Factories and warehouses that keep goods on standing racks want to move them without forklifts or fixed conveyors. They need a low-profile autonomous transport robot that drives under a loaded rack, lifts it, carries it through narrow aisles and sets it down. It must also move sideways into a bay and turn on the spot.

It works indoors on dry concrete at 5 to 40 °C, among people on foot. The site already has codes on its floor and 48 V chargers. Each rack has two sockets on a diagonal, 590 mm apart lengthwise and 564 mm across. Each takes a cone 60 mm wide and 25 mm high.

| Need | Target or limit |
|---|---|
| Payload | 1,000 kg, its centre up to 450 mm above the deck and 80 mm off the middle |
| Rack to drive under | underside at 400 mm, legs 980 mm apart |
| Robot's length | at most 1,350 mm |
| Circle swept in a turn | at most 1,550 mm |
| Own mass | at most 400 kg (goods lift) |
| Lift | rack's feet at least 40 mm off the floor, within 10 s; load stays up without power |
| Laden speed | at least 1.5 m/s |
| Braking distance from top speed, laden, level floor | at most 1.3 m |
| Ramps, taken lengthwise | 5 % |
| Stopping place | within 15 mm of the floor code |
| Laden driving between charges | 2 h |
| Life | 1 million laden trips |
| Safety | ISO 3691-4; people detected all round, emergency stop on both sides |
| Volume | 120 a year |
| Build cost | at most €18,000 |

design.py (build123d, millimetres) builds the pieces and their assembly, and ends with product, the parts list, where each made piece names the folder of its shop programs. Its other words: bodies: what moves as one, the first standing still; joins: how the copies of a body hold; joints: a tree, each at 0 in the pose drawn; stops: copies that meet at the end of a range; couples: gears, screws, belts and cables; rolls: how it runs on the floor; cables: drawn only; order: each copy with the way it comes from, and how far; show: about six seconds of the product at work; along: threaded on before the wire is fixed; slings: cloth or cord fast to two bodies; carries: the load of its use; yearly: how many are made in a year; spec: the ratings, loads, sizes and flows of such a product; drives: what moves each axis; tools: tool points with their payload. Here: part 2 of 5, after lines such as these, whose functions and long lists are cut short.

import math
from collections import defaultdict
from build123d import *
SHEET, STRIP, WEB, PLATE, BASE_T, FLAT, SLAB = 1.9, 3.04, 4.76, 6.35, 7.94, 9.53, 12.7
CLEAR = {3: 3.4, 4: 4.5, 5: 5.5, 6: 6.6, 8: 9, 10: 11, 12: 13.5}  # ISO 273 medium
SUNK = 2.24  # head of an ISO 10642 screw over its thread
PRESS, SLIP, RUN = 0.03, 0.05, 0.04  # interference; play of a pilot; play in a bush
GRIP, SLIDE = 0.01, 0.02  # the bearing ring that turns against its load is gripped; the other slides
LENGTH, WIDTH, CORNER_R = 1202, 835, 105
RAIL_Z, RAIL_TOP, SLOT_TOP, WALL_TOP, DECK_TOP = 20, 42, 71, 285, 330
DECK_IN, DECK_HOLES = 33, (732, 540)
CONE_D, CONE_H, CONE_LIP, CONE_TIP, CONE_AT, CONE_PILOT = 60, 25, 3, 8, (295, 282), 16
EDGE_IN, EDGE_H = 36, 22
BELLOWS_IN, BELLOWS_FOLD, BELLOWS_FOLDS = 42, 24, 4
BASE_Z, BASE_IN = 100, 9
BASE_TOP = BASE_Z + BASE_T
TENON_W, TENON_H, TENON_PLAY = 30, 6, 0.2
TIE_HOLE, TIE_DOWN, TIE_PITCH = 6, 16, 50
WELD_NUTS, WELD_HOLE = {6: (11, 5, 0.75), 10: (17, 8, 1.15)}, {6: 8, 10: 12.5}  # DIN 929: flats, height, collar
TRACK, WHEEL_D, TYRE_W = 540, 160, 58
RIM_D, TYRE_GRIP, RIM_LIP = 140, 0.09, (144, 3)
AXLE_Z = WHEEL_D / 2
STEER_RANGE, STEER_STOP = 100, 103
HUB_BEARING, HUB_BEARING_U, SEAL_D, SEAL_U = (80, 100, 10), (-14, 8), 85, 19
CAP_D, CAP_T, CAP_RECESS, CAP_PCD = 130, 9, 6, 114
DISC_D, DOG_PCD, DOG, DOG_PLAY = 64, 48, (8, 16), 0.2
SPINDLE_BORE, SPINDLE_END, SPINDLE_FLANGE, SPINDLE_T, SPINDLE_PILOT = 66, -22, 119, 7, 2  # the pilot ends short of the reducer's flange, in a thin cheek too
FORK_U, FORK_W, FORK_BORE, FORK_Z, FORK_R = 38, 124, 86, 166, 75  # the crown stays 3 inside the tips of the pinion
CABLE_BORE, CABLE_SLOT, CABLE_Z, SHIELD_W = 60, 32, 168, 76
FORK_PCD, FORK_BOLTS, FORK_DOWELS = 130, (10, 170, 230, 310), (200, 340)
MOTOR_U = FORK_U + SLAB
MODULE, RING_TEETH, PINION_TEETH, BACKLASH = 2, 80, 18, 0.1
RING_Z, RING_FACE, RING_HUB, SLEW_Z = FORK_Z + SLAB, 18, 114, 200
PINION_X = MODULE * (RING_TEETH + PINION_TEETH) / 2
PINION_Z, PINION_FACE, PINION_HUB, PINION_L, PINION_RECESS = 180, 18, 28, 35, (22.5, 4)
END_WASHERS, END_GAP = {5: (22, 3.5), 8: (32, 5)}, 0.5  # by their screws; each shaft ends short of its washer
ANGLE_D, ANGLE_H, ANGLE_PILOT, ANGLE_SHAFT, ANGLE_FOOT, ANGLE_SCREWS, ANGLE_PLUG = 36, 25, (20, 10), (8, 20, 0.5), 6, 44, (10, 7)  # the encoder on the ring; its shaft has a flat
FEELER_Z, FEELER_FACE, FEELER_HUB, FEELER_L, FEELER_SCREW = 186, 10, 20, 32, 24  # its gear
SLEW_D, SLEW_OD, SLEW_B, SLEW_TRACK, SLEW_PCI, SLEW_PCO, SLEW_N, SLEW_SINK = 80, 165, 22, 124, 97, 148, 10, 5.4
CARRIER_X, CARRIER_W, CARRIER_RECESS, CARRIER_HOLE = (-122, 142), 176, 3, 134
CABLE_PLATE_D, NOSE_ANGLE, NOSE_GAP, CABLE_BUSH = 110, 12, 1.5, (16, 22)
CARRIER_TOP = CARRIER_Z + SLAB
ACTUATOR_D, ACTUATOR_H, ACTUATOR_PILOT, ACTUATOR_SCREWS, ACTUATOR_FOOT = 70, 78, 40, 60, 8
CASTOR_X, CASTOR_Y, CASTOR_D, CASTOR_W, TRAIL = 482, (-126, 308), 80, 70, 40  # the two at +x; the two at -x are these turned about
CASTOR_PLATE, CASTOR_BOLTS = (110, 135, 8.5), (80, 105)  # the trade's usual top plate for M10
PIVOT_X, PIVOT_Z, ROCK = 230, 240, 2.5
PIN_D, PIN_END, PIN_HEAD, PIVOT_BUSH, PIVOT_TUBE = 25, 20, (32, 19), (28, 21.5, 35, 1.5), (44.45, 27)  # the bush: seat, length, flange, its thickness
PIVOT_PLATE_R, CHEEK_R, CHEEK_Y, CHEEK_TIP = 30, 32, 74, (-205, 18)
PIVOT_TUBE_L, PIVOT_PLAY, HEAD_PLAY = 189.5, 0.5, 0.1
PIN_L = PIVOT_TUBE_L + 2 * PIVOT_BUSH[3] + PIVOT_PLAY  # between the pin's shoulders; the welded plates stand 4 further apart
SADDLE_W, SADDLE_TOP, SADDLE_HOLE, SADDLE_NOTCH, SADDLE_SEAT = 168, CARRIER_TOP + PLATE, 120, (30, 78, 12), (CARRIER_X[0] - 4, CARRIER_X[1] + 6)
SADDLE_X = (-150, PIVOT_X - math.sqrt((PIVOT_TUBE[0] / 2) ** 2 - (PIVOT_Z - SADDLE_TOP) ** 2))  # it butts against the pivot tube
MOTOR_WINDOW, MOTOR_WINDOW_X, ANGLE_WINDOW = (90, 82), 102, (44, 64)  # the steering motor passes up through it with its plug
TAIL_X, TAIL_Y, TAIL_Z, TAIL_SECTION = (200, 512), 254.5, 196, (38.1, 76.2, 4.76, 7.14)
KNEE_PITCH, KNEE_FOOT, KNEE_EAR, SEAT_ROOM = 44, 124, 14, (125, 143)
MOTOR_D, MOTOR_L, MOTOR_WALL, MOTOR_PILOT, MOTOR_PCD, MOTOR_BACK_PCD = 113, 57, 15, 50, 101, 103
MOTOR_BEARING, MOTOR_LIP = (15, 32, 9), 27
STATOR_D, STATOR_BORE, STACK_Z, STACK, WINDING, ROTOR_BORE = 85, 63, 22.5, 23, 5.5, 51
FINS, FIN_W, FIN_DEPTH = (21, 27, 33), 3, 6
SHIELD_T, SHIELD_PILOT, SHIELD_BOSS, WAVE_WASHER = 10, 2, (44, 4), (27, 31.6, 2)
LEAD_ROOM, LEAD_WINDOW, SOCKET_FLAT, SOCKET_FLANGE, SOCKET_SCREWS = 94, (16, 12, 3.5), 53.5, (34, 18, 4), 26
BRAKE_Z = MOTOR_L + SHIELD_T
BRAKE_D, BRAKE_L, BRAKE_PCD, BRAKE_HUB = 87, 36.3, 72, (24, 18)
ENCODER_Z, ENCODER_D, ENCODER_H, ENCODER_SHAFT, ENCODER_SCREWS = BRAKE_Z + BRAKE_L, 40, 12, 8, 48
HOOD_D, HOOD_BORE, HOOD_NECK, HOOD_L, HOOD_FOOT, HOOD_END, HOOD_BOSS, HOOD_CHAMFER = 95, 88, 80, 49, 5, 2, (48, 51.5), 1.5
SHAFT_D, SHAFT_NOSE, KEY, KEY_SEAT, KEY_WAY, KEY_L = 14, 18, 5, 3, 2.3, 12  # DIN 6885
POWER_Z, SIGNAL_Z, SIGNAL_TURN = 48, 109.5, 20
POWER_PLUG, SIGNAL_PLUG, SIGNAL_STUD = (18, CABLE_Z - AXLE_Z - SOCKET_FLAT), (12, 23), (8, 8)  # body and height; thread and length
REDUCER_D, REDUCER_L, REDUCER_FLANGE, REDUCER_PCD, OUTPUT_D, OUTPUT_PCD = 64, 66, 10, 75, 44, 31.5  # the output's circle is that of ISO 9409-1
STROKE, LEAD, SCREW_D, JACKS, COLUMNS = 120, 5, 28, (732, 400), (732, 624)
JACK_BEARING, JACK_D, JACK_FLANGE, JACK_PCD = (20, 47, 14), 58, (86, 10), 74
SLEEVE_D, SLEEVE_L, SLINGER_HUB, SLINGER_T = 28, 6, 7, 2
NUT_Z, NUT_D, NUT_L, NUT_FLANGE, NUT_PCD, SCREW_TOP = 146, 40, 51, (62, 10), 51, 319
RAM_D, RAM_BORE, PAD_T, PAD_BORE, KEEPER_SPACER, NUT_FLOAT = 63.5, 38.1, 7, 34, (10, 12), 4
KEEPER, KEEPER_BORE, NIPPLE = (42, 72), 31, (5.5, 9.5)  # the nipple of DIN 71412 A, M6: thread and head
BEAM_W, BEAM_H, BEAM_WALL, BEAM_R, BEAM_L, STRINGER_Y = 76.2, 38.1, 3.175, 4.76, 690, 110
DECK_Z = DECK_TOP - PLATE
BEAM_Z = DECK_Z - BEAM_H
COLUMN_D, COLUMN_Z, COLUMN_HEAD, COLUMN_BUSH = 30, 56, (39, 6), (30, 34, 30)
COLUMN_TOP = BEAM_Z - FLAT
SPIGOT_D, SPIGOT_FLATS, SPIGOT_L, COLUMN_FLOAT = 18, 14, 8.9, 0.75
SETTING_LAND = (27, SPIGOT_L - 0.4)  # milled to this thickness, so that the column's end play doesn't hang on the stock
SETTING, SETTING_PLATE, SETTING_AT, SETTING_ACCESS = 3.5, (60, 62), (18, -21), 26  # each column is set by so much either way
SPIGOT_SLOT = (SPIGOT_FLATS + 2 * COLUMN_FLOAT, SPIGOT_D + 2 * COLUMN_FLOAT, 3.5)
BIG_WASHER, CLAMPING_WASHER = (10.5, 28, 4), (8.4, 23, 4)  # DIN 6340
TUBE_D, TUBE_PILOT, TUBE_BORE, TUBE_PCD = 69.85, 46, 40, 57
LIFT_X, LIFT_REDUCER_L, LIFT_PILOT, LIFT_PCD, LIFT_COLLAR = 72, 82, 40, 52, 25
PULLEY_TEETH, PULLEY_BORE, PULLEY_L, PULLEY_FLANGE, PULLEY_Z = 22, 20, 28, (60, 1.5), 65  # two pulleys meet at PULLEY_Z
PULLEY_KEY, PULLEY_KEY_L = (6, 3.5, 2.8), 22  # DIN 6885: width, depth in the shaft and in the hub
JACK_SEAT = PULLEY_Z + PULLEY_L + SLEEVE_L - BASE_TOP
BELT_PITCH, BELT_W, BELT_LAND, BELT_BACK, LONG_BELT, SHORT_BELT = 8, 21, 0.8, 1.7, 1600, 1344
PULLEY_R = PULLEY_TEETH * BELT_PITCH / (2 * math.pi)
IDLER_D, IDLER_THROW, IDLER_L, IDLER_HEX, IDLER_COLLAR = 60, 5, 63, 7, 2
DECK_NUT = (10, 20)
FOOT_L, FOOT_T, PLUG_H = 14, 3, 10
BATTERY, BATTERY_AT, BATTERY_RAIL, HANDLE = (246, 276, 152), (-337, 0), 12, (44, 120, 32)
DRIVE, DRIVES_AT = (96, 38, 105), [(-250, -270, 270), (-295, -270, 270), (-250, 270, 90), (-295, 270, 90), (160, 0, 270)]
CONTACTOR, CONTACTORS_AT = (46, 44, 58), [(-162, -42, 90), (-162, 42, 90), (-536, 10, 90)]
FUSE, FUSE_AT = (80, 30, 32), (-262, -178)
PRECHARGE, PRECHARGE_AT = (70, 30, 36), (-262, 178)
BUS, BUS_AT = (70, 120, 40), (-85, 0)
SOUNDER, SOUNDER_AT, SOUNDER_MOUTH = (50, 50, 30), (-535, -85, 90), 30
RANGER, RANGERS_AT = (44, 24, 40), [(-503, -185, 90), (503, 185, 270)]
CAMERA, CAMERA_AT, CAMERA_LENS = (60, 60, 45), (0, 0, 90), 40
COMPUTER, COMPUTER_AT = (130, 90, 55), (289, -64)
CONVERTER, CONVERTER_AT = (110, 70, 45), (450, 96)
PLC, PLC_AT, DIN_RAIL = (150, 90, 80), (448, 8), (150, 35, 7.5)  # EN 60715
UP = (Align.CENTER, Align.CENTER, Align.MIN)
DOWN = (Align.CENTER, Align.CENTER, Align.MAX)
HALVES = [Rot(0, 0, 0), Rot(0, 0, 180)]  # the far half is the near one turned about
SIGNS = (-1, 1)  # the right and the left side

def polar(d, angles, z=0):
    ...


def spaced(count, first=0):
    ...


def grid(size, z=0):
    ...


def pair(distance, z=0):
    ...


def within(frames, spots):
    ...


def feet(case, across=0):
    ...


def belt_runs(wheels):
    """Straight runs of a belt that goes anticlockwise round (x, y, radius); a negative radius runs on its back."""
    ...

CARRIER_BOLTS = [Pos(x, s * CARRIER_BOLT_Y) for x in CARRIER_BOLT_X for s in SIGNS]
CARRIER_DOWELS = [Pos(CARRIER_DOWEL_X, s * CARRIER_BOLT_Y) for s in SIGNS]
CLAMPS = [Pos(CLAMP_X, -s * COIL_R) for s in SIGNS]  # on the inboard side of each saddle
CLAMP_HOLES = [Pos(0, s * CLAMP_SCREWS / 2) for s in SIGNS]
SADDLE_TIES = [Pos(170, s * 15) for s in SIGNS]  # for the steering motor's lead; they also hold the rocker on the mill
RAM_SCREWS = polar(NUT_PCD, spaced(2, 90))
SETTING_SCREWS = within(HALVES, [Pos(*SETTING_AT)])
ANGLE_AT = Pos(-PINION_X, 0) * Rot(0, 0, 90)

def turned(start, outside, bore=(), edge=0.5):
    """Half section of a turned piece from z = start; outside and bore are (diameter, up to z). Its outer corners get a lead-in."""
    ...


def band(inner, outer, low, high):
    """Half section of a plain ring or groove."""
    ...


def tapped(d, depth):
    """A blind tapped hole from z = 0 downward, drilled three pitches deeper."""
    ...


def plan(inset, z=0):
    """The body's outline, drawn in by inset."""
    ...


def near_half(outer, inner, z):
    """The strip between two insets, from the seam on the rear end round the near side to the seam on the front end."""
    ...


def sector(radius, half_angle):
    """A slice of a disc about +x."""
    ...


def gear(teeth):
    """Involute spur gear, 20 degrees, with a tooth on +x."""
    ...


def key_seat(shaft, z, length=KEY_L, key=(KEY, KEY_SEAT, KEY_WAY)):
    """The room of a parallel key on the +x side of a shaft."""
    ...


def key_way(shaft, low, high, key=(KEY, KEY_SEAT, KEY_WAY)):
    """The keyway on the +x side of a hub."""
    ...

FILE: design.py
# ---------------------------------------------------------------- servo motor, the same on both wheels and the lift
def make_motor_housing():
    """The leads lie in the wide bore behind the stack, and come out through the window under the power socket."""
    seat = MOTOR_WALL - MOTOR_BEARING[2]
    with BuildPart() as housing:
        revolve(turned(0, [(MOTOR_D, MOTOR_L)], [(MOTOR_PILOT, 3), (MOTOR_LIP, seat), (MOTOR_BEARING[1] + SLIDE, MOTOR_WALL), (STATOR_D - 2.4, STACK_Z), (STATOR_D + SLIP, STACK_Z + STACK), (LEAD_ROOM + SLIP, MOTOR_L)]))
        for z in FINS:
            revolve(band(MOTOR_D - 2 * FIN_DEPTH, MOTOR_D + 1, z, z + FIN_W), mode=Mode.SUBTRACT)
        for d, depth, spots in ((6, 16, polar(MOTOR_PCD, spaced(6))), (5, 10, polar(REDUCER_PCD, spaced(4, 45)))):
            with Locations(*within(spots, [Rot(180, 0, 0)])):
                add(tapped(d, depth), mode=Mode.SUBTRACT)
        with Locations(*polar(MOTOR_BACK_PCD, spaced(4, 45), MOTOR_L)):
            add(tapped(4, 12), mode=Mode.SUBTRACT)
        with Locations(POWER_AT):
            Box(MOTOR_D, SOCKET_FLANGE[1] + 2, MOTOR_D, align=UP, mode=Mode.SUBTRACT)
            with Locations(*pair(SOCKET_SCREWS)):
                Hole(3 / 2, 12)
        with BuildSketch(POWER_AT):
            RectangleRounded(*LEAD_WINDOW)
        extrude(amount=STATOR_D / 2 - SOCKET_FLAT - 2, mode=Mode.SUBTRACT)
    return housing.part


def make_motor_shield():
    """The rear bearing slides in it, with a wave washer behind; the brake's disc rubs on its back."""
    bearing = MOTOR_BEARING[2] - SHIELD_BOSS[1] + WAVE_WASHER[2]
    with BuildPart() as shield:
        revolve(turned(-SHIELD_BOSS[1], [(SHIELD_BOSS[0], -SHIELD_PILOT), (LEAD_ROOM, 0), (MOTOR_D, SHIELD_T)], [(MOTOR_BEARING[1] + SLIDE, bearing), (MOTOR_LIP, SHIELD_T)]))
        with Locations(*polar(MOTOR_BACK_PCD, spaced(4, 45))):
            Hole(CLEAR[4] / 2)
        with Locations(*polar(BRAKE_PCD, spaced(3, 90))):
            Hole(4 / 2)
    return shield.part


SHAFT_KEYS = (KEY_L / 2 + 3 - SHAFT_NOSE, BRAKE_Z + BRAKE_HUB[1] / 2)


def make_motor_shaft():
    rotor, seat, rear = STACK_Z - 2, MOTOR_BEARING[0] + GRIP, MOTOR_L - SHIELD_BOSS[1]
    with BuildPart() as shaft:
        revolve(turned(-SHAFT_NOSE, [(SHAFT_D, 3), (seat, MOTOR_WALL), (19, rotor - 3), (ROTOR_BORE + 5, rotor), (ROTOR_BORE - SLIP, rotor + STACK + 4), (19, rear), (seat, BRAKE_Z - 1), (SHAFT_D, BRAKE_Z + BRAKE_HUB[1] + 2), (ENCODER_SHAFT, ENCODER_Z + ENCODER_H - 3)], edge=0.3))
        for z in SHAFT_KEYS:
            add(key_seat(SHAFT_D, z), mode=Mode.SUBTRACT)
    return shaft.part


POWER_AT = Pos(0, -SOCKET_FLAT, POWER_Z) * Rot(90, 0, 180)
SIGNAL_AT = Rot(0, 0, SIGNAL_TURN) * Pos(0, -HOOD_D / 2, SIGNAL_Z) * Rot(90, 0, 180)


def make_motor_hood():
    """Only the boss over the encoder has the full length, so that the steered motor sweeps a small circle."""
    boss, top = HOOD_BOSS
    with BuildPart() as hood:
        revolve(turned(0, [(MOTOR_D, HOOD_FOOT), (HOOD_D, HOOD_L), HOOD_BOSS], [(HOOD_BORE, BRAKE_L + 0.7), (HOOD_NECK, HOOD_L - HOOD_END), (boss - 2 * HOOD_END, top - HOOD_END), (0, top)]))
        with BuildSketch(Plane.XZ):  # the corner that passes nearest to the well's edge
            with Locations((HOOD_D / 2, HOOD_L)):
                RegularPolygon(HOOD_CHAMFER, 4)
        revolve(mode=Mode.SUBTRACT)
        with Locations(Pos(0, 0, -BRAKE_Z) * SIGNAL_AT):
            Cylinder(SIGNAL_STUD[0] / 2, 10, align=DOWN, mode=Mode.SUBTRACT)  # tapped for the signal connector
        with Locations(*polar(MOTOR_BACK_PCD, spaced(4, 45))):
            Hole(CLEAR[4] / 2, HOOD_FOOT)
    return hood.part


# ---------------------------------------------------------------- wheel module
OUTPUT_U = MOTOR_U - REDUCER_L
CAP_U = CAP_RECESS - TYRE_W / 2


def make_spindle():
    bore, _, wide = HUB_BEARING
    with BuildPart() as spindle:
        revolve(turned(SPINDLE_END, [(bore - SLIDE, HUB_BEARING_U[1] + wide), (SEAL_D, FORK_U - SPINDLE_T), (SPINDLE_FLANGE, FORK_U), (FORK_BORE - SLIP, FORK_U + SPINDLE_PILOT)], [(SPINDLE_BORE, FORK_U + SPINDLE_PILOT)]))
        revolve(band(76.5, bore + 1, HUB_BEARING_U[0] - 2.65, HUB_BEARING_U[0]), mode=Mode.SUBTRACT)  # DIN 471
        with Locations(*within(polar(MOTOR_PCD, spaced(6), FORK_U - SPINDLE_T), [Rot(180, 0, 0)])):
            CounterSinkHole(CLEAR[6] / 2, 6 * SUNK / 2, SPINDLE_T, 90)
    return spindle.part


def make_wheel_hub():
    """The tyre's band is pressed over a knurl up to the lip; the cap keeps it from coming off."""
    seat, wide, lip = HUB_BEARING[1] - GRIP, HUB_BEARING[2], TYRE_W / 2 + RIM_LIP[1]
    with BuildPart() as hub:
        revolve(turned(-TYRE_W / 2, [(RIM_D + TYRE_GRIP, TYRE_W / 2), (RIM_LIP[0], lip)], [(CAP_D, CAP_U), (seat, HUB_BEARING_U[0] + wide), (HUB_BEARING[1] - 4, HUB_BEARING_U[1]), (seat, TYRE_W / 2), (SPINDLE_FLANGE + 3, lip)], edge=0.8))
        with Locations(*within(polar(CAP_PCD, spaced(6), CAP_U), [Rot(180, 0, 0)])):
            add(tapped(5, 12), mode=Mode.SUBTRACT)
    return hub.part


def make_bearing_spacer():
    return make_ring(HUB_BEARING[0] + 0.2, SEAL_D + 1, HUB_BEARING_U[1] - HUB_BEARING_U[0] - HUB_BEARING[2], 0.3)


def make_drive_disc():
    """On the reducer's flange. Its six pins slide in the hub's cap, so that only the spindle locates the wheel."""
    with BuildPart() as disc:
        Cylinder(DISC_D / 2, PLATE, align=DOWN)
        with Locations(*within(polar(OUTPUT_PCD, spaced(6, 30), -PLATE), [Rot(180, 0, 0)])):
            CounterSinkHole(CLEAR[5] / 2, 5 * SUNK / 2, counter_sink_angle=90)
        with Locations(*polar(DOG_PCD, spaced(6))):
            Hole((DOG[0] - 0.02) / 2)
    return disc.part


def make_hub_cap():
    """Carries the torque from the drive disc's pins to the hub."""
    face = CAP_U - CAP_T
    with BuildPart() as cap:
        revolve(turned(face, [(RIM_LIP[0], -TYRE_W / 2 - 0.3), (CAP_D - SLIP, CAP_U)]))
        with Locations(*within(polar(CAP_PCD, spaced(6), face), [Rot(180, 0, 0)])):
            CounterSinkHole(CLEAR[5] / 2, 5 * SUNK / 2, counter_sink_angle=90)
        with Locations(*polar(DOG_PCD, spaced(6))):
            Hole((DOG[0] + DOG_PLAY) / 2)
    return cap.part


def make_fork_cheek():
    """The axle is z; y points to the floor."""
    high = FORK_Z - AXLE_Z
    with BuildPart() as cheek:
        with BuildSketch():
            Circle(SPINDLE_FLANGE / 2)
            Polygon((-SPINDLE_FLANGE / 2, 0), (-FORK_W / 2, -high), (FORK_W / 2, -high), (SPINDLE_FLANGE / 2, 0), align=None)
            with Locations((0, -high)):
                RectangleRounded(CABLE_SLOT, 16, 5, mode=Mode.SUBTRACT)
        extrude(amount=SLAB)
        Hole(FORK_BORE / 2)
        chamfer(cheek.edges().filter_by(GeomType.CIRCLE).filter_by(lambda e: abs(e.radius - FORK_BORE / 2) < 0.01).sort_by(Axis.Z)[-1], 0.5)
        with Locations(*polar(MOTOR_PCD, spaced(6))):
            Hole(CLEAR[6] / 2)
    return cheek.part


def make_fork_crown():
    with BuildPart() as crown:
        with BuildSketch():
            Circle(FORK_R)
            with Locations((0, MOTOR_U + 5)):
                Rectangle(2 * FORK_R, FORK_R, align=(Align.CENTER, Align.MIN), mode=Mode.SUBTRACT)
            Circle(CABLE_BORE / 2, mode=Mode.SUBTRACT)
            Rectangle(CABLE_SLOT, FORK_R, align=(Align.CENTER, Align.MIN), mode=Mode.SUBTRACT)
        extrude(amount=SLAB)
        with Locations(*polar(FORK_PCD, FORK_BOLTS)):
            Hole(CLEAR[8] / 2)
        with Locations(*polar(FORK_PCD, FORK_DOWELS)):
            Hole(6.02 / 2)
    return crown.part


def make_tyre_shield():
    """Floors the cable way in the crown, over the tread."""
    with BuildPart() as shield:
        with BuildSketch():
            Circle(SHIELD_W / 2)
            Rectangle(SHIELD_W, FORK_U - 5, align=(Align.CENTER, Align.MIN))
            with Locations((0, FORK_U - 5)):
                Rectangle(SHIELD_W, SHIELD_W, align=(Align.CENTER, Align.MIN), mode=Mode.SUBTRACT)
        extrude(amount=SHEET)
    return shield.part


def ring_blank():
    seat = SLEW_Z - RING_Z
    return turned(0, [(MODULE * (RING_TEETH + 2), RING_FACE), (RING_HUB, seat), (SLEW_D - RUN, seat + 5)], [(CABLE_BORE, seat + 5)])


def make_steering_ring():
    with BuildPart() as ring:
        revolve(ring_blank())
        with Locations(*within(polar(SLEW_PCI, spaced(SLEW_N)), [Rot(180, 0, 0)])):
            CounterBoreHole(CLEAR[5] / 2, 5, 6)
        with Locations(*polar(FORK_PCD, FORK_BOLTS)):
            Hole(8 / 2)
        with Locations(*polar(FORK_PCD, FORK_DOWELS)):
            Hole(5.98 / 2)
        extrude(gear(RING_TEETH), amount=2 * RING_FACE, dir=(0, 0, 1), mode=Mode.INTERSECT)
    return ring.part


def pinion_blank():
    return turned(0, [(MODULE * (PINION_TEETH + 2), PINION_FACE), (PINION_HUB, PINION_L)], [PINION_RECESS, (SHAFT_D + 0.02, PINION_L)])


def make_pinion():
    """A screw in the shaft's end draws it against the shoulder; the washer lies sunk, over the path of the wheel motor's plug."""
    with BuildPart() as pinion:
        revolve(pinion_blank())
        extrude(gear(PINION_TEETH), amount=PINION_L, dir=(0, 0, 1), mode=Mode.INTERSECT)
        add(key_way(SHAFT_D, 0, PINION_L), mode=Mode.SUBTRACT)
    return pinion.part


def encoder_gear_blank():
    return turned(0, [(MODULE * (PINION_TEETH + 2), FEELER_FACE), (FEELER_HUB, FEELER_L)], [(ANGLE_SHAFT[0] + 0.02, FEELER_L)])


def make_encoder_gear():
    """Runs in the ring opposite the pinion, and so reads the fork's own angle."""
    with BuildPart() as wheel:
        revolve(encoder_gear_blank())
        extrude(gear(PINION_TEETH), amount=FEELER_L, dir=(0, 0, 1), mode=Mode.INTERSECT)
        with Locations(Pos(0, 0, FEELER_SCREW) * Rot(-90, 0, 0)):
            Cylinder(4 / 2, FEELER_HUB, align=UP, mode=Mode.SUBTRACT)  # set screw, on the shaft's flat
    return wheel.part


def make_cable_plate():
    """Turns with the fork: it grips the motor's leads, and its nose meets the carrier just past each end of the steering."""
    with BuildPart() as plate:
        with BuildSketch():
            Circle(CABLE_PLATE_D / 2)
            add(sector(SLEW_TRACK / 2 - NOSE_GAP, NOSE_ANGLE), rotation=180)  # it ends short of the bearing's standing ring
        extrude(amount=PLATE)
        Hole(CABLE_BUSH[1] / 2)
        with Locations(*polar(SLEW_PCI, spaced(SLEW_N // 2))):
            Hole(CLEAR[5] / 2)
    return plate.part


def make_carrier():
    with BuildPart() as carrier:
        with BuildSketch():
            with Locations((CARRIER_X[0], 0)):
                RectangleRounded(CARRIER_X[1] - CARRIER_X[0], CARRIER_W, 12, align=(Align.MIN, Align.CENTER))
            Circle(CABLE_PLATE_D / 2 + NOSE_GAP, mode=Mode.SUBTRACT)
            add(sector(CARRIER_HOLE / 2, STEER_STOP + NOSE_ANGLE), rotation=180, mode=Mode.SUBTRACT)  # its two ends are the steering's stops
        extrude(amount=SLAB)
        Cylinder((SLEW_OD + SLIP) / 2, CARRIER_RECESS, align=UP, mode=Mode.SUBTRACT)
        chamfer(carrier.faces().sort_by(Axis.Z)[0].inner_wires()[0].edges(), 0.5)
        Cylinder(SLEW_TRACK / 2 + 2, CARRIER_RECESS + 1, align=UP, mode=Mode.SUBTRACT)  # clear of the turning ring
        with Locations((PINION_X, 0)):
            Hole((ACTUATOR_PILOT + SLIP) / 2)
        with Locations(ANGLE_AT):
            Hole((ANGLE_PILOT[0] + SLIP) / 2)
            with Locations(*pair(ANGLE_SCREWS)):
                Hole(4 / 2)
        for d, spots in ((5, polar(SLEW_PCO, spaced(SLEW_N, 18)) + within([Pos(PINION_X, 0)], grid((ACTUATOR_SCREWS, ACTUATOR_SCREWS)))), (10, CARRIER_BOLTS), (5.98, CARRIER_DOWELS)):
            with Locations(*spots):
                Hole(d / 2)
    return carrier.part


# ---------------------------------------------------------------- rocker: S355, MAG welded
def make_saddle():
    """The tension flange of both cheeks: it runs on to the pivot tube, either side of the tail, so that no seam ends on the arm.
    The wheel module is bolted up under it, on one dowel in a hole and one in a slot; its seat is faced after welding, which takes out the bow."""
    with BuildPart() as saddle:
        with BuildSketch(Plane.XY.offset(PLATE)):
            with Locations((SADDLE_X[0], 0)):
                Rectangle(SADDLE_X[1] - SADDLE_X[0], SADDLE_W, align=(Align.MIN, Align.CENTER))
            Circle(SADDLE_HOLE / 2, mode=Mode.SUBTRACT)
            with Locations((SADDLE_X[1], 0)):
                RectangleRounded(*SADDLE_NOTCH, mode=Mode.SUBTRACT)
            with Locations((MOTOR_WINDOW_X, 0)):
                RectangleRounded(*MOTOR_WINDOW, 10, mode=Mode.SUBTRACT)
            with Locations((-PINION_X, 0)):
                RectangleRounded(*ANGLE_WINDOW, 10, mode=Mode.SUBTRACT)
            with Locations(CARRIER_DOWELS[0]):
                SlotOverall(9, 6.2, rotation=90, mode=Mode.SUBTRACT)
        extrude(amount=-BASE_T)
        with Locations((sum(SADDLE_SEAT) / 2, 0)):
            Box(SADDLE_SEAT[1] - SADDLE_SEAT[0], SADDLE_W, BASE_T, align=DOWN, mode=Mode.SUBTRACT)
        for d, spots in ((CLEAR[10], CARRIER_BOLTS), (6.2, CARRIER_DOWELS[1:]), (5, within(CLAMPS, CLAMP_HOLES)), (TIE_HOLE, SADDLE_TIES)):
            with Locations(*spots):
                Hole(d / 2)
    return saddle.part


def make_rocker_cheek():
    """Stands on the saddle and hooks over the pivot tube, on whose axis the origin lies. Under 2,450 N on the wheel its free edge is pressed
    with 63 MPa and the saddle's seam on the tube pulled with 57 at most; with 1,000 N of side force as well, 115 and 77."""
    tip, under = CHEEK_TIP[0] - PIVOT_X, SADDLE_TOP - PIVOT_Z
    with BuildPart() as cheek:
        with BuildSketch():
            Circle(CHEEK_R)
            Polygon((tip, under), (0, under), (0, CHEEK_R), (-PIVOT_X, CHEEK_R - 6), (tip, under + CHEEK_TIP[1]), align=None)
            with Locations((0, under)):
                Rectangle(PIVOT_X, PIVOT_X, align=Align.MAX, mode=Mode.SUBTRACT)
            Circle((PIVOT_TUBE[0] + TENON_PLAY) / 2, mode=Mode.SUBTRACT)
        extrude(amount=SLAB / 2, both=True)
    return cheek.part


def pivot_tube_blank():
    return turned(-PIVOT_TUBE_L / 2, [(PIVOT_TUBE[0], PIVOT_TUBE_L / 2)], [(PIVOT_TUBE[1], PIVOT_TUBE_L / 2)], edge=0.8)


def make_pivot_tube():
    with BuildPart() as tube:
        revolve(pivot_tube_blank())
        with Locations(Pos(0, 0, PIVOT_TUBE_L / 2), Pos(0, 0, -PIVOT_TUBE_L / 2) * Rot(180, 0, 0)):
            Cylinder(PIVOT_BUSH[0] / 2, PIVOT_BUSH[1], align=DOWN, mode=Mode.SUBTRACT)
    return tube.part


def make_pivot_pin():
    """Its shoulder, at z = 0, is drawn against the inner pivot plate. Its head sets the rocker's end play, and slides in the outer plate."""
    with BuildPart() as pin:
        revolve(turned(-PIN_L - PIN_HEAD[1], [(PIN_HEAD[0] - HEAD_PLAY, -PIN_L), (PIN_D - RUN, 0), (PIN_END - RUN, SLAB - 0.5)], edge=0.8))
        with Locations((0, 0, SLAB - 0.5)):
            add(tapped(10, 20), mode=Mode.SUBTRACT)
    return pin.part


def make_rocker_tail():
    """Lies along y, like the other box tubes; the pivot tube passes through both walls."""
    with BuildPart() as tail:
        add(box_tube(*TAIL_SECTION, TAIL_X[1] - TAIL_X[0]))
        with Locations(Pos(0, PIVOT_X - sum(TAIL_X) / 2, PIVOT_Z - TAIL_Z) * Rot(0, 90, 0)):
            Cylinder((PIVOT_TUBE[0] + 0.05) / 2, 2 * TAIL_SECTION[0], mode=Mode.SUBTRACT)
    return tail.part


def knee(castor):
    """Forks round the tail, whose underside is at the origin, and stands on the castor's seat, so far to one side."""
    wide, high = TAIL_SECTION[:2]
    ear, foot = wide / 2 + KNEE_EAR, BASE_Z + SLAB - TAIL_Z
    near, far = castor - KNEE_FOOT / 2, castor + KNEE_FOOT / 2
    with BuildPart() as plate:
        with BuildSketch():
            Polygon((-ear, high), (-ear, -KNEE_EAR), (min(near, KNEE_EAR), -KNEE_EAR - 4), (near, foot), (far, foot), (far, foot + KNEE_EAR), (ear, high), align=None)
            RectangleRounded(wide + TENON_PLAY, 2 * high, 4, align=(Align.CENTER, Align.MIN), mode=Mode.SUBTRACT)
        extrude(amount=PLATE / 2, both=True)
    return plate.part


def make_right_knee():
    return knee(CASTOR_Y[0] + TAIL_Y)


def make_left_knee():
    return knee(CASTOR_Y[1] - TAIL_Y)


def make_castor_seat():
    with BuildPart() as seat:
        with BuildSketch():
            RectangleRounded(*CASTOR_PLATE[:2], 10)
        extrude(amount=SLAB)
        with Locations(*grid(CASTOR_BOLTS)):
            Hole(10 / 2)
    return seat.part


# ---------------------------------------------------------------- lift and deck
JACK_SHOULDER = JACK_SEAT + 2 * JACK_BEARING[2]
STUB_END = PULLEY_Z - PULLEY_L + END_GAP


def make_jack_housing():
    top = JACK_SHOULDER + 6
    with BuildPart() as housing:
        revolve(turned(JACK_SEAT - 4, [(JACK_D, 0), JACK_FLANGE, (JACK_D, top)], [(40, JACK_SEAT), (JACK_BEARING[1] + SLIDE, top)]))
        revolve(band(JACK_BEARING[1] - 1, 49.5, JACK_SHOULDER, JACK_SHOULDER + 1.85), mode=Mode.SUBTRACT)  # DIN 472
        with Locations(*polar(JACK_PCD, spaced(4, 45))):
            Hole(CLEAR[6] / 2)
    return housing.part


def make_slinger():
    """Carries the screw's shoulder on the bearings, and roofs their housing against the nut's wear and spent grease."""
    with BuildPart() as slinger:
        revolve(turned(0, [(SLEEVE_D, SLINGER_HUB), (JACK_D, SLINGER_HUB + SLINGER_T)], [(JACK_BEARING[0] + SLIP, SLINGER_HUB + SLINGER_T)], edge=0.3))
    return slinger.part


def make_bearing_sleeve():
    return make_ring(PULLEY_BORE + SLIP, SLEEVE_D, SLEEVE_L, 0.3)


def make_pulley_spacer():
    """Fills the pulley's other place on the screw's end, so that one screw clamps pulley, sleeve and bearings."""
    return make_ring(PULLEY_BORE + SLIP, SLEEVE_D, PULLEY_L, 0.3)


def make_ram():
    high = BEAM_Z - PAD_T - NUT_Z - NUT_FLANGE[1]
    with BuildPart() as ram:
        revolve(turned(0, [(RAM_D, high)], [(NUT_D + 2 * SLIP, NUT_L - NUT_FLANGE[1] + 3), (RAM_BORE, high)]))
        with Locations(*within(RAM_SCREWS, [Pos(0, 0, high)]), *within(polar(NUT_PCD, spaced(4, 45)), [Rot(180, 0, 0)])):
            add(tapped(6, 17), mode=Mode.SUBTRACT)
    return ram.part


def make_slide_pad():
    """The deck's frame floats on it, so that a welded seat that leans doesn't bind the screw."""
    with BuildPart() as pad:
        revolve(turned(0, [(RAM_D + 2, PAD_T)], [(PAD_BORE, PAD_T)], edge=0.3))
        with Locations(*RAM_SCREWS):
            Hole((KEEPER_SPACER[0] + 0.2) / 2)
    return pad.part


def make_keeper():
    """Screwed to the ram on two spacers, it stands 1.8 clear over the beam's floor, and bridges the opening in which the ram floats."""
    with BuildPart() as keeper:
        with BuildSketch():
            SlotOverall(KEEPER[1], KEEPER[0], rotation=90)
        extrude(amount=WEB)
        Hole(KEEPER_BORE / 2)
        with Locations(*RAM_SCREWS):
            Hole(CLEAR[6] / 2)
    return keeper.part


def make_guide_tube():
    """The lowered deck rests on its top; the column's head meets the step in its bore at full stroke."""
    top = COLUMN_TOP - BASE_TOP
    with BuildPart() as tube:
        revolve(turned(-7, [(TUBE_PILOT, 0), (TUBE_D, top)], [(TUBE_BORE, COLUMN_Z + STROKE - BASE_TOP), (COLUMN_BUSH[1], top)]))
        with Locations(*within(polar(TUBE_PCD, spaced(4, 45)), [Rot(180, 0, 0)])):
            add(tapped(6, 15), mode=Mode.SUBTRACT)
    return tube.part


def make_column():
    """Its spigot floats in the setting plate, where two flats hold it against the screw."""
    head, top = COLUMN_Z - COLUMN_TOP, SPIGOT_L
    with BuildPart() as column:
        revolve(turned(head - COLUMN_HEAD[1], [(COLUMN_HEAD[0], head), (COLUMN_D - RUN, 0), (SPIGOT_D, top)], edge=0.8))
        with Locations((0, 0, top)):
            add(tapped(8, 16), mode=Mode.SUBTRACT)
        with Locations(*pair(SPIGOT_FLATS + COLUMN_D)):
            Box(COLUMN_D, COLUMN_D, top, align=UP, mode=Mode.SUBTRACT)
    return column.part

def make_setting_plate():
    """Clamped under the beam wherever its column stands, after one run to the top. The slot's float is then left for the column's lean, up to 0.7 degrees."""
    with BuildPart() as plate:
        with BuildSketch():
            RectangleRounded(*SETTING_PLATE, 6)
            RectangleRounded(*SPIGOT_SLOT, mode=Mode.SUBTRACT)
        extrude(amount=FLAT)
        with Locations((0, 0, SETTING_LAND[1])):
            Cylinder(SETTING_LAND[0] / 2, FLAT, align=UP, mode=Mode.SUBTRACT)
        with Locations(*SETTING_SCREWS):
            Hole(8 / 2)
    return plate.part


def box_tube(width, height, wall, radius, length):
    """A stock tube along y that lies on z = 0."""
    with BuildPart() as tube:
        with BuildSketch(Plane.XZ):
            with Locations((0, height / 2)):
                RectangleRounded(width, height, radius)
                RectangleRounded(width - 2 * wall, height - 2 * wall, radius - wall, mode=Mode.SUBTRACT)
        extrude(amount=length / 2, both=True)
    return tube.part


BEAM_JACKS, BEAM_COLUMNS = (within(HALVES, [Pos(0, -size[1] / 2)]) for size in (JACKS, COLUMNS))
RAM_HOLE, RAM_SLOT = SCREW_D + 2 * NUT_FLOAT, (KEEPER_SPACER[0] + 2 * NUT_FLOAT, NUT_PCD + KEEPER_SPACER[0] + 2 * NUT_FLOAT)
KEEPER_WINDOW = (KEEPER[0] + 2 * NUT_FLOAT, KEEPER[1] + 2 * NUT_FLOAT, 12)
ACCESS_NOTCHES = within(BEAM_COLUMNS, [Pos(SETTING_AT[0], SETTING_AT[1] - SETTING_ACCESS / 2)])


def make_cross_beam():
    """The rams float in its floor, and the columns' setting plates are clamped to it through wide holes; both are reached through its roof."""
    with BuildPart() as beam:
        add(box_tube(BEAM_W, BEAM_H, BEAM_WALL, BEAM_R, BEAM_L))
        with BuildSketch():
            with Locations(*BEAM_JACKS):
                Circle(RAM_HOLE / 2)
                SlotOverall(RAM_SLOT[1], RAM_SLOT[0], rotation=90)
            with Locations(*BEAM_COLUMNS):
                Circle(math.ceil(CLAMPING_WASHER[1] / 2 + COLUMN_FLOAT + SETTING))
                with Locations(*SETTING_SCREWS):
                    Circle(8 / 2 + SETTING)
        extrude(amount=BEAM_WALL, mode=Mode.SUBTRACT)
        with BuildSketch(Plane.XY.offset(BEAM_H)):
            with Locations(*BEAM_JACKS):
                RectangleRounded(*KEEPER_WINDOW)
            with Locations(*within(BEAM_COLUMNS, SETTING_SCREWS[1:])):
                Circle(SETTING_ACCESS / 2)
            with Locations(*ACCESS_NOTCHES):
                SlotCenterToCenter(SETTING_ACCESS, SETTING_ACCESS, rotation=90)
            with Locations(*[(0, s * DECK_HOLES[1] / 2) for s in SIGNS]):
                Circle((DECK_NUT[0] + 0.2) / 2)
        extrude(amount=-BEAM_WALL, mode=Mode.SUBTRACT)
    return beam.part


def make_stringer():
    return box_tube(BEAM_H, BEAM_H, BEAM_WALL, BEAM_R, JACKS[0] - BEAM_W)


def make_deck():
    """Its four screws pass through M8 threads, which take eye bolts when it is lifted off."""
    with BuildPart() as deck:
        extrude(plan(DECK_IN), amount=PLATE)
        with Locations(*grid(DECK_HOLES, PLATE)):
            CounterSinkHole(8 / 2, 6 * SUNK / 2, counter_sink_angle=90)
        with Locations(*within(HALVES, [Pos(*CONE_AT)])):
            Hole((CONE_PILOT + 0.3) / 2)
    return deck.part


def make_deck_edge():
    """Stiffens the deck's overhang."""
    with BuildPart() as edge:
        extrude(near_half(EDGE_IN, EDGE_IN + STRIP, 0), amount=EDGE_H)
    return edge.part


def make_cone():
    with BuildPart() as cone:
        with BuildSketch(Plane.XZ) as section:
            Polygon((0, 0), (CONE_D / 2, 0), (CONE_D / 2, CONE_LIP), (CONE_TIP / 2, CONE_H), (0, CONE_H), align=None)
        revolve()
        revolve(turned(-5, [(CONE_PILOT, 0), (CONE_PILOT + 1.2, 1)]))
        with Locations(Pos(0, 0, -5) * Rot(180, 0, 0)):
            add(tapped(8, 15), mode=Mode.SUBTRACT)
    return cone.part


# ---------------------------------------------------------------- standard parts
def socket_screw(d, length, head, key):
    with BuildPart() as screw:
        with BuildSketch(Plane.XZ):
            Polygon((0, -length), (0.4 * d, -length), (d / 2, 0.1 * d - length), *head, (0, head[-1][1]), align=None)
        revolve()
        with BuildSketch(Plane.XY.offset(head[-1][1])):
            RegularPolygon(key / 2, 6, major_radius=False)
        extrude(amount=-0.45 * d, mode=Mode.SUBTRACT)
    return screw.part


def make_cap_screw(d, length):  # ISO 4762
    r, key = {3: (2.75, 2.5), 4: (3.5, 3), 5: (4.25, 4), 6: (5, 5), 8: (6.5, 6), 10: (8, 8), 12: (9, 10)}[d]
    return socket_screw(d, length, [(d / 2, 0), (r, 0), (r, 0.9 * d), (r - 0.1 * d, d)], key)


def make_button_screw(d, length):  # ISO 7380
    r, key = {4: (3.8, 2.5), 5: (4.75, 3), 6: (5.25, 4)}[d]
    return socket_screw(d, length, [(d / 2, 0), (r, 0), (r, 0.08 * d), (0.82 * r, 0.33 * d), (0.5 * r, 0.55 * d)], key)


def make_cover_screw(d, length):  # low flat head
    return socket_screw(d, length, [(d / 2, 0), (d, 0), (d, 1), (d - 0.5, 1.5)], d / 2)


def make_sunk_screw(d, length):  # ISO 10642
    return socket_screw(d, length, [(d / 2, (1 - SUNK) * d / 2), (SUNK * d / 2, 0)], d - 2)


def make_set_screw(d, length):  # ISO 4026
    return socket_screw(d, length, [(d / 2, 0)], d / 2)


def make_nut(d, flats, high):
    with BuildPart() as nut:
        with BuildSketch():
            RegularPolygon(flats / 2, 6, major_radius=False)
            Circle(d / 2, mode=Mode.SUBTRACT)
        extrude(amount=high)
    return nut.part


def make_weld_nut(d):
    flats, high, collar = WELD_NUTS[d]
    with BuildPart() as nut:
        add(make_nut(d, flats, high))
        revolve(band(d, WELD_HOLE[d] - 0.1, -collar, 0))
    return nut.part


def make_ring(bore, outside, wide, edge=0):
    """A washer, bush, spacer or seal."""
    with BuildPart() as ring:
        revolve(turned(0, [(outside, wide)], [(bore, wide)], edge))
    return ring.part


def make_end_washer(d):
    """For a countersunk screw in a shaft's end; it bears with z = 0."""
    outside, thick = END_WASHERS[d]
    with BuildPart() as washer:
        Cylinder(outside / 2, thick, align=UP)
        with Locations((0, 0, thick)):
            CounterSinkHole(CLEAR[d] / 2, d * SUNK / 2, counter_sink_angle=90)
    return washer.part


def make_grease_nipple():
    stem, head = NIPPLE
    with BuildPart() as nipple:
        revolve(turned(-stem, [(6, 3), (4.5, head - 4), (6.5, head)], [(2, head)], edge=0.8))
        with BuildSketch():
            RegularPolygon(7 / 2, 6, major_radius=False)
            Circle(1, mode=Mode.SUBTRACT)
        extrude(amount=3)
    return nipple.part


def make_flanged_bush():
    """Its flange lies on z = 0."""
    seat, length, flange, thick = PIVOT_BUSH
    with BuildPart() as bush:
        revolve(turned(thick - length, [(seat, 0), (flange, thick)], [(PIN_D, thick)], edge=0.4))
    return bush.part


def make_dowel(d, length):  # ISO 2338
    with BuildPart() as pin:
        revolve(turned(0, [(d, length)], edge=0.6))
    return pin.part


def make_key(length, size=(KEY, KEY_SEAT)):  # DIN 6885 A, as it lies in a shaft
    with BuildPart() as key:
        add(key_seat(2 * size[1], 0, length, size))
    return key.part


def make_circlip(bore, outside, thick, gap):
    with BuildPart() as clip:
        add(make_ring(bore, outside, thick))
        Box(outside, gap, thick, align=(Align.MIN, Align.CENTER, Align.MIN), mode=Mode.SUBTRACT)
    return clip.part


def make_standoff(d, flats, length, stud):
    with BuildPart() as post:
        add(make_nut(d - 1, flats, length))
        Cylinder(d / 2, length, align=UP)
        Cylinder(d / 2, stud, align=DOWN)
        with Locations((0, 0, length)):
            Cylinder(d / 2, min(2 * d, length - 1.5), align=DOWN, mode=Mode.SUBTRACT)
    return post.part


def ball_track(land, wide):
    """The row of balls, as a ridge that runs in the inner ring's groove."""
    with BuildSketch(Plane.XZ) as track:
        with Locations((land / 2 + 0.6, wide / 2)):
            Rectangle(2, 2, rotation=45)
    return track.sketch


def make_inner_ring(bore, outside, wide):
    land = bore + 0.32 * (outside - bore)
    with BuildPart() as ring:
        add(make_ring(bore, land, wide, 0.5))
        revolve(ball_track(land, wide), mode=Mode.SUBTRACT)
    return ring.part


def make_outer_ring(bore, outside, wide):
    """With the balls and seals, which lie a little inside its faces."""
    lip, land = outside - 0.3 * (outside - bore), bore + 0.32 * (outside - bore) + 0.1
    with BuildPart() as ring:
        revolve(turned(0, [(outside, wide)], [(lip, 0.6), (land, wide - 0.6), (lip, wide)]))
        revolve(ball_track(land, wide))
    return ring.part


def make_slew_ring(outer):
    """A ring of the bolted crossed roller bearing; the rollers are a ridge on the inner one."""
    r, h, mid = SLEW_TRACK / 2, 6.2, SLEW_B / 2
    rim, lip = (SLEW_OD / 2, r + 0.25) if outer else (SLEW_D / 2, r - 0.25)
    with BuildPart() as ring:
        with BuildSketch(Plane.XZ) as section:
            Polygon((lip, 0), (rim, 0), (rim, SLEW_B), (lip, SLEW_B), (lip, mid + h), (lip + h, mid), (lip, mid - h), align=None)
            chamfer(section.vertices().filter_by(lambda v: abs(v.X - rim) < 0.01), 1)
        revolve()
        if outer:
            with Locations(*within(polar(SLEW_PCO, spaced(SLEW_N, 18)), [Rot(180, 0, 0)])):
                CounterBoreHole(CLEAR[5] / 2, 9.5 / 2, SLEW_SINK)
        else:
            with Locations(*polar(SLEW_PCI, spaced(SLEW_N))):
                Hole(5 / 2)
    return ring.part


# ---------------------------------------------------------------- bought drive parts
def make_stator():
    with BuildPart() as stator:
        revolve(band(STATOR_BORE, STATOR_D, 0, STACK))
        with PolarLocations(STATOR_BORE / 2, 18):
            Box(2.4, 1.2, STACK, align=UP, mode=Mode.SUBTRACT)
        for low in (-WINDING, STACK):
            revolve(turned(low, [(STATOR_D - 4.4, low + WINDING)], [(STATOR_BORE + 2.6, low + WINDING)], edge=1.5))
    return stator.part


def make_rotor():
    with BuildPart() as rotor:
        revolve(band(ROTOR_BORE, STATOR_BORE - 1.2, -2, STACK + 2))
        with PolarLocations(STATOR_BORE / 2 - 0.6, 20):
            Box(6, 0.5, 3 * STACK, mode=Mode.SUBTRACT)  # between the magnets
    return rotor.part


def make_brake_body():
    disc = 6
    with BuildPart() as body:
        revolve(turned(disc, [(BRAKE_D - 1, disc + 5), (BRAKE_D, BRAKE_L)], [(BRAKE_HUB[0] + 1, BRAKE_L)]))
        with Locations(*polar(BRAKE_PCD, spaced(3, 90))):
            Cylinder(4, disc + 1, align=UP)
            Hole(4.3 / 2)
        with Locations(*pair(ENCODER_SCREWS, BRAKE_L)):
            Hole(3 / 2, 8)
    return body.part


def make_brake_disc():
    with BuildPart() as disc:
        revolve(turned(0, [(BRAKE_PCD - 10, 6), BRAKE_HUB], [(SHAFT_D, BRAKE_HUB[1])]))
        add(key_way(SHAFT_D, 0, BRAKE_HUB[1]), mode=Mode.SUBTRACT)
    return disc.part


def make_encoder_body():
    with BuildPart() as body:
        with BuildSketch():
            SlotCenterToCenter(ENCODER_SCREWS, 9)
        extrude(amount=2)
        Cylinder(ENCODER_D / 2, ENCODER_H, align=UP)
        Cylinder(14, ENCODER_H - 2, align=UP, mode=Mode.SUBTRACT)
        with Locations(*pair(ENCODER_SCREWS)):
            Hole(CLEAR[3] / 2)
    return body.part


def angled_plug(d, high):
    """The neck of a keyed socket, and its plug; the cable leaves along +y."""
    with BuildPart() as plug:
        Cylinder(d / 2 - 2, high, align=UP)
        with Locations(Pos(0, -d / 2, high) * Rot(-90, 0, 0)):
            Cylinder(d / 2, 1.7 * d, align=UP)
    return plug.part


def make_power_connector():
    with BuildPart() as connector:
        with BuildSketch():
            RectangleRounded(*SOCKET_FLANGE[:2], 3)
        extrude(amount=SOCKET_FLANGE[2])
        add(angled_plug(*POWER_PLUG))
        Cylinder(LEAD_WINDOW[1] / 2, 20, align=UP, mode=Mode.SUBTRACT)  # the leads run up to their contacts
        with Locations(*pair(SOCKET_SCREWS)):
            Hole(CLEAR[3] / 2)
    return connector.part


def make_signal_connector():
    with BuildPart() as connector:
        Cylinder(SIGNAL_STUD[0] / 2, SIGNAL_STUD[1], align=DOWN)
        with BuildSketch():
            RegularPolygon(SIGNAL_PLUG[0] / 2 - 1, 6, major_radius=False)
        extrude(amount=4)
        add(angled_plug(*SIGNAL_PLUG))
    return connector.part


def reducer_case(length, nose):
    """Hangs from the motor's face at z = 0; nose is the bore that the output leaves by."""
    with BuildPart() as case:
        revolve(turned(-length, [(REDUCER_D, -REDUCER_FLANGE), (FORK_BORE - SLIP, 0), (MOTOR_PILOT - SLIP, 2.5)], [(nose, 16 - length), (REDUCER_D - 10, -8), (30, 2.5)]))
        with Locations(*within(polar(REDUCER_PCD, spaced(4, 45), -REDUCER_FLANGE), [Rot(180, 0, 0)])):
            CounterBoreHole(CLEAR[5] / 2, 4.6, 5.2, REDUCER_FLANGE)
    return case.part


def make_wheel_reducer():
    return reducer_case(REDUCER_L - 3, OUTPUT_D + 0.2)


def make_lift_reducer():
    with BuildPart() as case:
        add(reducer_case(LIFT_REDUCER_L, LIFT_COLLAR + 0.2))
        revolve(turned(-LIFT_REDUCER_L - 5, [(LIFT_PILOT, -LIFT_REDUCER_L), (LIFT_PILOT + 1.2, 1 - LIFT_REDUCER_L)], [(LIFT_COLLAR + 0.2, 1 - LIFT_REDUCER_L)]))
        with Locations(*polar(LIFT_PCD, spaced(4, 45), -LIFT_REDUCER_L)):
            Hole(5 / 2, 12)
    return case.part


def make_reducer_input():
    with BuildPart() as sun:
        revolve(turned(-32, [(12, -SHAFT_NOSE - 3), (36, -8.2), (26, -1)], [(0, -SHAFT_NOSE - 1), (SHAFT_D, -1)]))
        add(key_way(SHAFT_D, -SHAFT_NOSE, 0), mode=Mode.SUBTRACT)
    return sun.part


def make_wheel_output():
    with BuildPart() as output:
        revolve(turned(-REDUCER_L, [(OUTPUT_D, 19.2 - REDUCER_L), (REDUCER_D - 11, -32.5)]))
        with Locations(*polar(OUTPUT_PCD, spaced(6, 30), -REDUCER_L)):
            Hole(5 / 2, 12)
    return output.part


def pulley_seats(zero):
    """A keyseat for each of the two belts, and the thread in the shaft's end; zero is the height of the shaft's origin."""
    with BuildPart() as seats:
        for s in SIGNS:
            add(key_seat(PULLEY_BORE, PULLEY_Z + s * PULLEY_L / 2 - zero, PULLEY_KEY_L, PULLEY_KEY))
        with Locations(Pos(0, 0, STUB_END - zero) * Rot(180, 0, 0)):
            add(tapped(8, 19))
    return seats.part


def make_lift_output():
    face = BASE_TOP + LIFT_REDUCER_L
    with BuildPart() as output:
        revolve(turned(STUB_END - face, [(PULLEY_BORE - SLIDE, PULLEY_Z + PULLEY_L - face), (LIFT_COLLAR, 16.2 - LIFT_REDUCER_L), (REDUCER_D - 11, -32.5)]))
        add(pulley_seats(face), mode=Mode.SUBTRACT)
    return output.part


def make_tyre():  # tread and steel band as one ring
    with BuildPart() as tyre:
        with BuildSketch(Plane.XZ) as section:
            with Locations((RIM_D / 2, 0)):
                Rectangle((WHEEL_D - RIM_D) / 2, TYRE_W, align=(Align.MIN, Align.CENTER))
            fillet(section.vertices().group_by(Axis.X)[-1], 3)
        revolve()
    return tyre.part


ACTUATOR_PLUG = Pos(ACTUATOR_D / 2 + 7, 0, 36)  # the socket's mouth


def make_actuator_case():
    with BuildPart() as case:
        with BuildSketch():
            RectangleRounded(ACTUATOR_SCREWS + 12, ACTUATOR_SCREWS + 12, 6)
        extrude(amount=ACTUATOR_FOOT)
        revolve(turned(-5, [(ACTUATOR_PILOT, 1), (ACTUATOR_D - 4, 26), (ACTUATOR_D, ACTUATOR_H)], edge=0.8))
        with Locations(ACTUATOR_PLUG * Rot(0, 90, 0)):
            Cylinder(7, ACTUATOR_D / 2, align=DOWN)
        Hole(20.2 / 2, 15)
        with Locations(*grid((ACTUATOR_SCREWS, ACTUATOR_SCREWS))):
            Hole(CLEAR[5] / 2, ACTUATOR_FOOT)
    return case.part


ACTUATOR_END, PINION_KEY_Z = PINION_Z + PINION_RECESS[1] + END_GAP - CARRIER_TOP, (PINION_L + PINION_RECESS[1]) / 2


def make_actuator_output():
    low = PINION_Z - CARRIER_TOP
    with BuildPart() as shaft:
        revolve(turned(ACTUATOR_END, [(SHAFT_D, low + PINION_L), (20, 14.8)]))
        add(key_seat(SHAFT_D, low + PINION_KEY_Z, 25), mode=Mode.SUBTRACT)
        with Locations(Pos(0, 0, ACTUATOR_END) * Rot(180, 0, 0)):
            add(tapped(5, 14), mode=Mode.SUBTRACT)
    return shaft.part


ANGLE_PLUG_AT = Pos(0, 0, ANGLE_H) * Rot(0, 0, -90)


def make_ring_encoder_case():
    with BuildPart() as case:
        with BuildSketch():
            SlotCenterToCenter(ANGLE_SCREWS, 12)
        extrude(amount=ANGLE_FOOT)
        revolve(turned(-ANGLE_PILOT[1], [(ANGLE_PILOT[0], 0), (ANGLE_D, ANGLE_H)]))
        add(ANGLE_PLUG_AT * angled_plug(*ANGLE_PLUG))
        Hole((ANGLE_SHAFT[0] + 0.2) / 2, ANGLE_PILOT[1])
        with Locations(*pair(ANGLE_SCREWS)):
            Hole(CLEAR[4] / 2)
    return case.part


def make_ring_encoder_shaft():
    d, length, flat = ANGLE_SHAFT
    with BuildPart() as shaft:
        revolve(turned(-ANGLE_PILOT[1] - length, [(d, ANGLE_PILOT[1] - 0.2)]))
        with Locations((0, d / 2 - flat, FEELER_Z + FEELER_SCREW - CARRIER_TOP)):
            Box(d, d, 8, align=(Align.CENTER, Align.MIN, Align.CENTER), mode=Mode.SUBTRACT)
    return shaft.part


def make_lead_screw():
    """Rolled stock with its end machined to order, at the bearings' size right through, with no step or thread to notch it; z = 0 is the top of the base plate."""
    with BuildPart() as screw:
        revolve(turned(STUB_END - BASE_TOP, [(PULLEY_BORE - SLIDE, JACK_SEAT - 2), (JACK_BEARING[0], JACK_SHOULDER + SLINGER_HUB + SLINGER_T), (SCREW_D, SCREW_TOP - BASE_TOP)]))
        add(pulley_seats(BASE_TOP), mode=Mode.SUBTRACT)
    return screw.part


NIPPLE_AT = Pos(NUT_FLANGE[0] / 2, 0, NUT_FLANGE[1] / 2) * Rot(0, 90, 0)


def make_lead_nut():
    with BuildPart() as nut:
        revolve(turned(0, [NUT_FLANGE, (NUT_D, NUT_L)], [(SCREW_D + 0.4, NUT_L)], edge=0.8))
        with Locations(*polar(NUT_PCD, spaced(4, 45))):
            Hole(CLEAR[6] / 2)
        with Locations(NIPPLE_AT):  # the grease way into the thread
            Cylinder(6 / 2, NIPPLE[0] + 1.5, align=DOWN, mode=Mode.SUBTRACT)
            Cylinder(3 / 2, NUT_FLANGE[0] / 2, align=DOWN, mode=Mode.SUBTRACT)
    return nut.part


def make_pulley():
    flange, thick = PULLEY_FLANGE
    rim = PULLEY_R - BELT_LAND
    with BuildPart() as pulley:
        revolve(turned(0, [(flange, thick), (2 * rim, PULLEY_L - thick), (flange, PULLEY_L)], [(PULLEY_BORE, PULLEY_L)], edge=0.3))
        with BuildSketch(Plane.XY.offset(thick)):
            with PolarLocations(rim - 0.8, PULLEY_TEETH, 90):
                Circle(2.7)
        extrude(amount=PULLEY_L - 2 * thick, mode=Mode.SUBTRACT)
        add(key_way(PULLEY_BORE, 0, PULLEY_L, PULLEY_KEY), mode=Mode.SUBTRACT)
    return pulley.part


def belt_outline(wheels, out, teeth=False):
    """The belt's back or its toothed side; teeth are drawn on the free runs."""
    runs, edges = belt_runs([(x, y, r + out) for x, y, r in wheels]), []
    for (a, b, way), (after, _, _) in zip(runs, runs[1:] + runs[:1]):
        along, inward = Vector(math.cos(way), math.sin(way)), Vector(-math.sin(way), math.cos(way))
        flanks = [a + along * (s + u) + inward * h for s in range(15, int((b - a).length) - 15, BELT_PITCH) for u, h in ((-2.6, 0), (0, 3.4), (2.6, 0))] if teeth else []
        edges += [Edge.make_line(p, q) for p, q in zip([a] + flanks, flanks + [b])] + [Edge.make_tangent_arc(b, along, after)]
    return Wire(edges)


def make_belt(wheels):
    section = Face(belt_outline(wheels, BELT_BACK), [belt_outline(wheels, -BELT_LAND, True)])
    with BuildPart() as belt:
        extrude(section, amount=BELT_W, dir=(0, 0, 1), clean=False)
    return belt.part


def make_idler_stud():
    """Hangs from z = 0; turned about its off-centre bolt, it tightens the belt. The bolt runs right through its weld nut."""
    with BuildPart() as stud:
        revolve(turned(-IDLER_L, [(32, IDLER_COLLAR - IDLER_L), (26, -IDLER_HEX - IDLER_COLLAR), (32, 0.5 - IDLER_HEX)]))
        with BuildSketch():
            RegularPolygon(16, 6, major_radius=False)
        extrude(amount=-IDLER_HEX)
        with Locations((0, IDLER_THROW)):
            Hole(CLEAR[10] / 2)
    return stud.part


def make_castor_plate():
    with BuildPart() as plate:
        with BuildSketch():
            RectangleRounded(*CASTOR_PLATE[:2], 10)
        extrude(amount=-CASTOR_PLATE[2])
        Cylinder(20, CASTOR_PLATE[2] + 10, align=DOWN)
        with Locations(*grid(CASTOR_BOLTS)):
            Hole(CLEAR[10] / 2)
    return plate.part


def make_castor_fork():
    top, axle = -CASTOR_PLATE[2] - 0.2, CASTOR_D / 2 - BASE_Z
    with BuildPart() as fork:
        revolve(turned(top - 13, [(76, top)], [(0, top - 10), (40.2, top)], edge=1))
        with BuildSketch(Plane.XZ):
            Polygon((-30, top - 12), (TRAIL - 16, axle), (TRAIL + 16, axle), (34, top - 12), align=None)
            with Locations((TRAIL, axle)):
                Circle(16)
                Circle(7.6, mode=Mode.SUBTRACT)
        extrude(amount=7, both=True)
    return fork.part


def make_castor_wheels():
    with BuildPart() as wheels:
        revolve(turned(-CASTOR_W / 2, [(CASTOR_D, -7.2), (15, 7.2), (CASTOR_D, CASTOR_W / 2)], edge=2))
    return wheels.part


def make_bellows():
    """Folded flat, between the ledge and the lowered deck."""
    rise, cloth = (DECK_Z - WALL_TOP - 1) / (2 * BELLOWS_FOLDS), 1
    folds = [(BELLOWS_IN + BELLOWS_FOLD * (k % 2 == 0), k * rise) for k in range(2 * BELLOWS_FOLDS + 1)]
    under = [(BELLOWS_IN, 0), (BELLOWS_IN + BELLOWS_FOLD + cloth, 0), *[(x + cloth, z + cloth / 2) for x, z in folds[1:-1]], (BELLOWS_IN + BELLOWS_FOLD + cloth, folds[-1][1] + cloth), (BELLOWS_IN, folds[-1][1] + cloth)]
    over = [(BELLOWS_IN, folds[-1][1]), (BELLOWS_IN + BELLOWS_FOLD - 4, folds[-1][1]), *[(x - 4, z + cloth / 2) for x, z in folds[-2:0:-1]], (BELLOWS_IN + BELLOWS_FOLD - 4, cloth), (BELLOWS_IN, cloth)]
    with BuildPart() as bellows:
        with BuildSketch(Plane((0, -WIDTH / 2, 0), x_dir=(0, 1, 0), z_dir=(1, 0, 0))):
            Polygon(*[(max(x, BELLOWS_IN - 2), z) for x, z in under + over], align=None)
        sweep(path=plan(0).wire())
    return bellows.part


# ---------------------------------------------------------------- bought electrics
def row(count, pitch, y=0):
    return [((k - (count - 1) / 2) * pitch, y) for k in range(count)]


SOCKETS = {  # keyed plugs or shrouded studs on top of each case
    BATTERY: [(75, -125), (105, -15), (105, -70), (105, 72), (-105, 24), (-105, 70), (25, -125)],
    DRIVE: row(6, 16),
    CONTACTOR: [(-14, 0), (14, 0), (0, -14)],
    FUSE: row(3, 28),
    PRECHARGE: row(3, 24),
    BUS: [(x, y) for y in (-45, -15, 15, 45) for x in (-18, 18)] + [(0, 0)],
    CAMERA: [(0, 10)],
    SOUNDER: [(0, 0)],
    RANGER: [(12, 0)],
    COMPUTER: row(6, 20, -25) + row(6, 20, 25) + row(3, 40),
    CONVERTER: row(3, 40),
    PLC: [spot for y in (-33, -11, 11, 33) for spot in row(8, 18, y)],
}


def make_case(case, across=0, screw=5, fins=0):
    with BuildPart() as unit:
        Box(*case, align=UP)
        fillet(unit.edges().filter_by(Axis.Z), 3)
        if fins:
            with Locations((0, -case[1] / 2, case[2] / 2)):
                with GridLocations(8, 0, fins, 1):
                    Box(4, 14, case[2], mode=Mode.SUBTRACT)
        with Locations(*[(x, y, case[2]) for x, y in SOCKETS[case]]):
            Cylinder(6.5, PLUG_H, align=UP)
        if screw:
            Box(case[0] + 2 * FOOT_L, across + 20, FOOT_T, align=UP)
            with Locations(*feet(case, across)):
                Hole(CLEAR[screw] / 2, FOOT_T)
        if across:  # stands on two rails, clear of the nuts under it
            Box(2 * case[0], across - 20, BATTERY_RAIL, align=UP, mode=Mode.SUBTRACT)
    return unit.part


def make_battery():
    with BuildPart() as battery:
        add(make_case(BATTERY, BATTERY[1] - 60, 6))
        with Locations(*pair(BATTERY[0] / 2, BATTERY[2])):  # two sunk handles
            Box(*HANDLE, align=DOWN, mode=Mode.SUBTRACT)
            with Locations(Pos(0, 0, -6) * Rot(90, 0, 0)):
                Cylinder(5, HANDLE[1])
    return battery.part


def make_sounder():
    with BuildPart() as sounder:
        add(make_case(SOUNDER))
        Cone(SOUNDER_MOUTH / 2, 4, 12, align=UP, mode=Mode.SUBTRACT)  # speaks down through the base plate
    return sounder.part


def make_height_sensor():
    with BuildPart() as sensor:
        add(make_case(RANGER))
        with Locations((-10, 0, RANGER[2])):
            Box(16, 12, 1, align=DOWN, mode=Mode.SUBTRACT)  # looks up at the deck
    return sensor.part


def make_camera():
    with BuildPart() as camera:
        add(make_case(CAMERA))
        revolve(turned(-12, [(CAMERA_LENS, 1)], [(16, -9), (0, 1)]))  # lens in its ring light
    return camera.part


def make_din_rail():
    length, wide, high = DIN_RAIL
    with BuildPart() as rail:
        with BuildSketch(Plane.YZ):
            Polygon((-13.5, 0), (13.5, 0), (13.5, high - 1), (wide / 2, high - 1), (wide / 2, high), (12.5, high), (12.5, 1), (-12.5, 1), (-12.5, high), (-wide / 2, high), (-wide / 2, high - 1), (-13.5, high - 1), align=None)
        extrude(amount=length / 2, both=True)
        with Locations(*pair(length - 40)):
            Hole(CLEAR[5] / 2)
    return rail.part
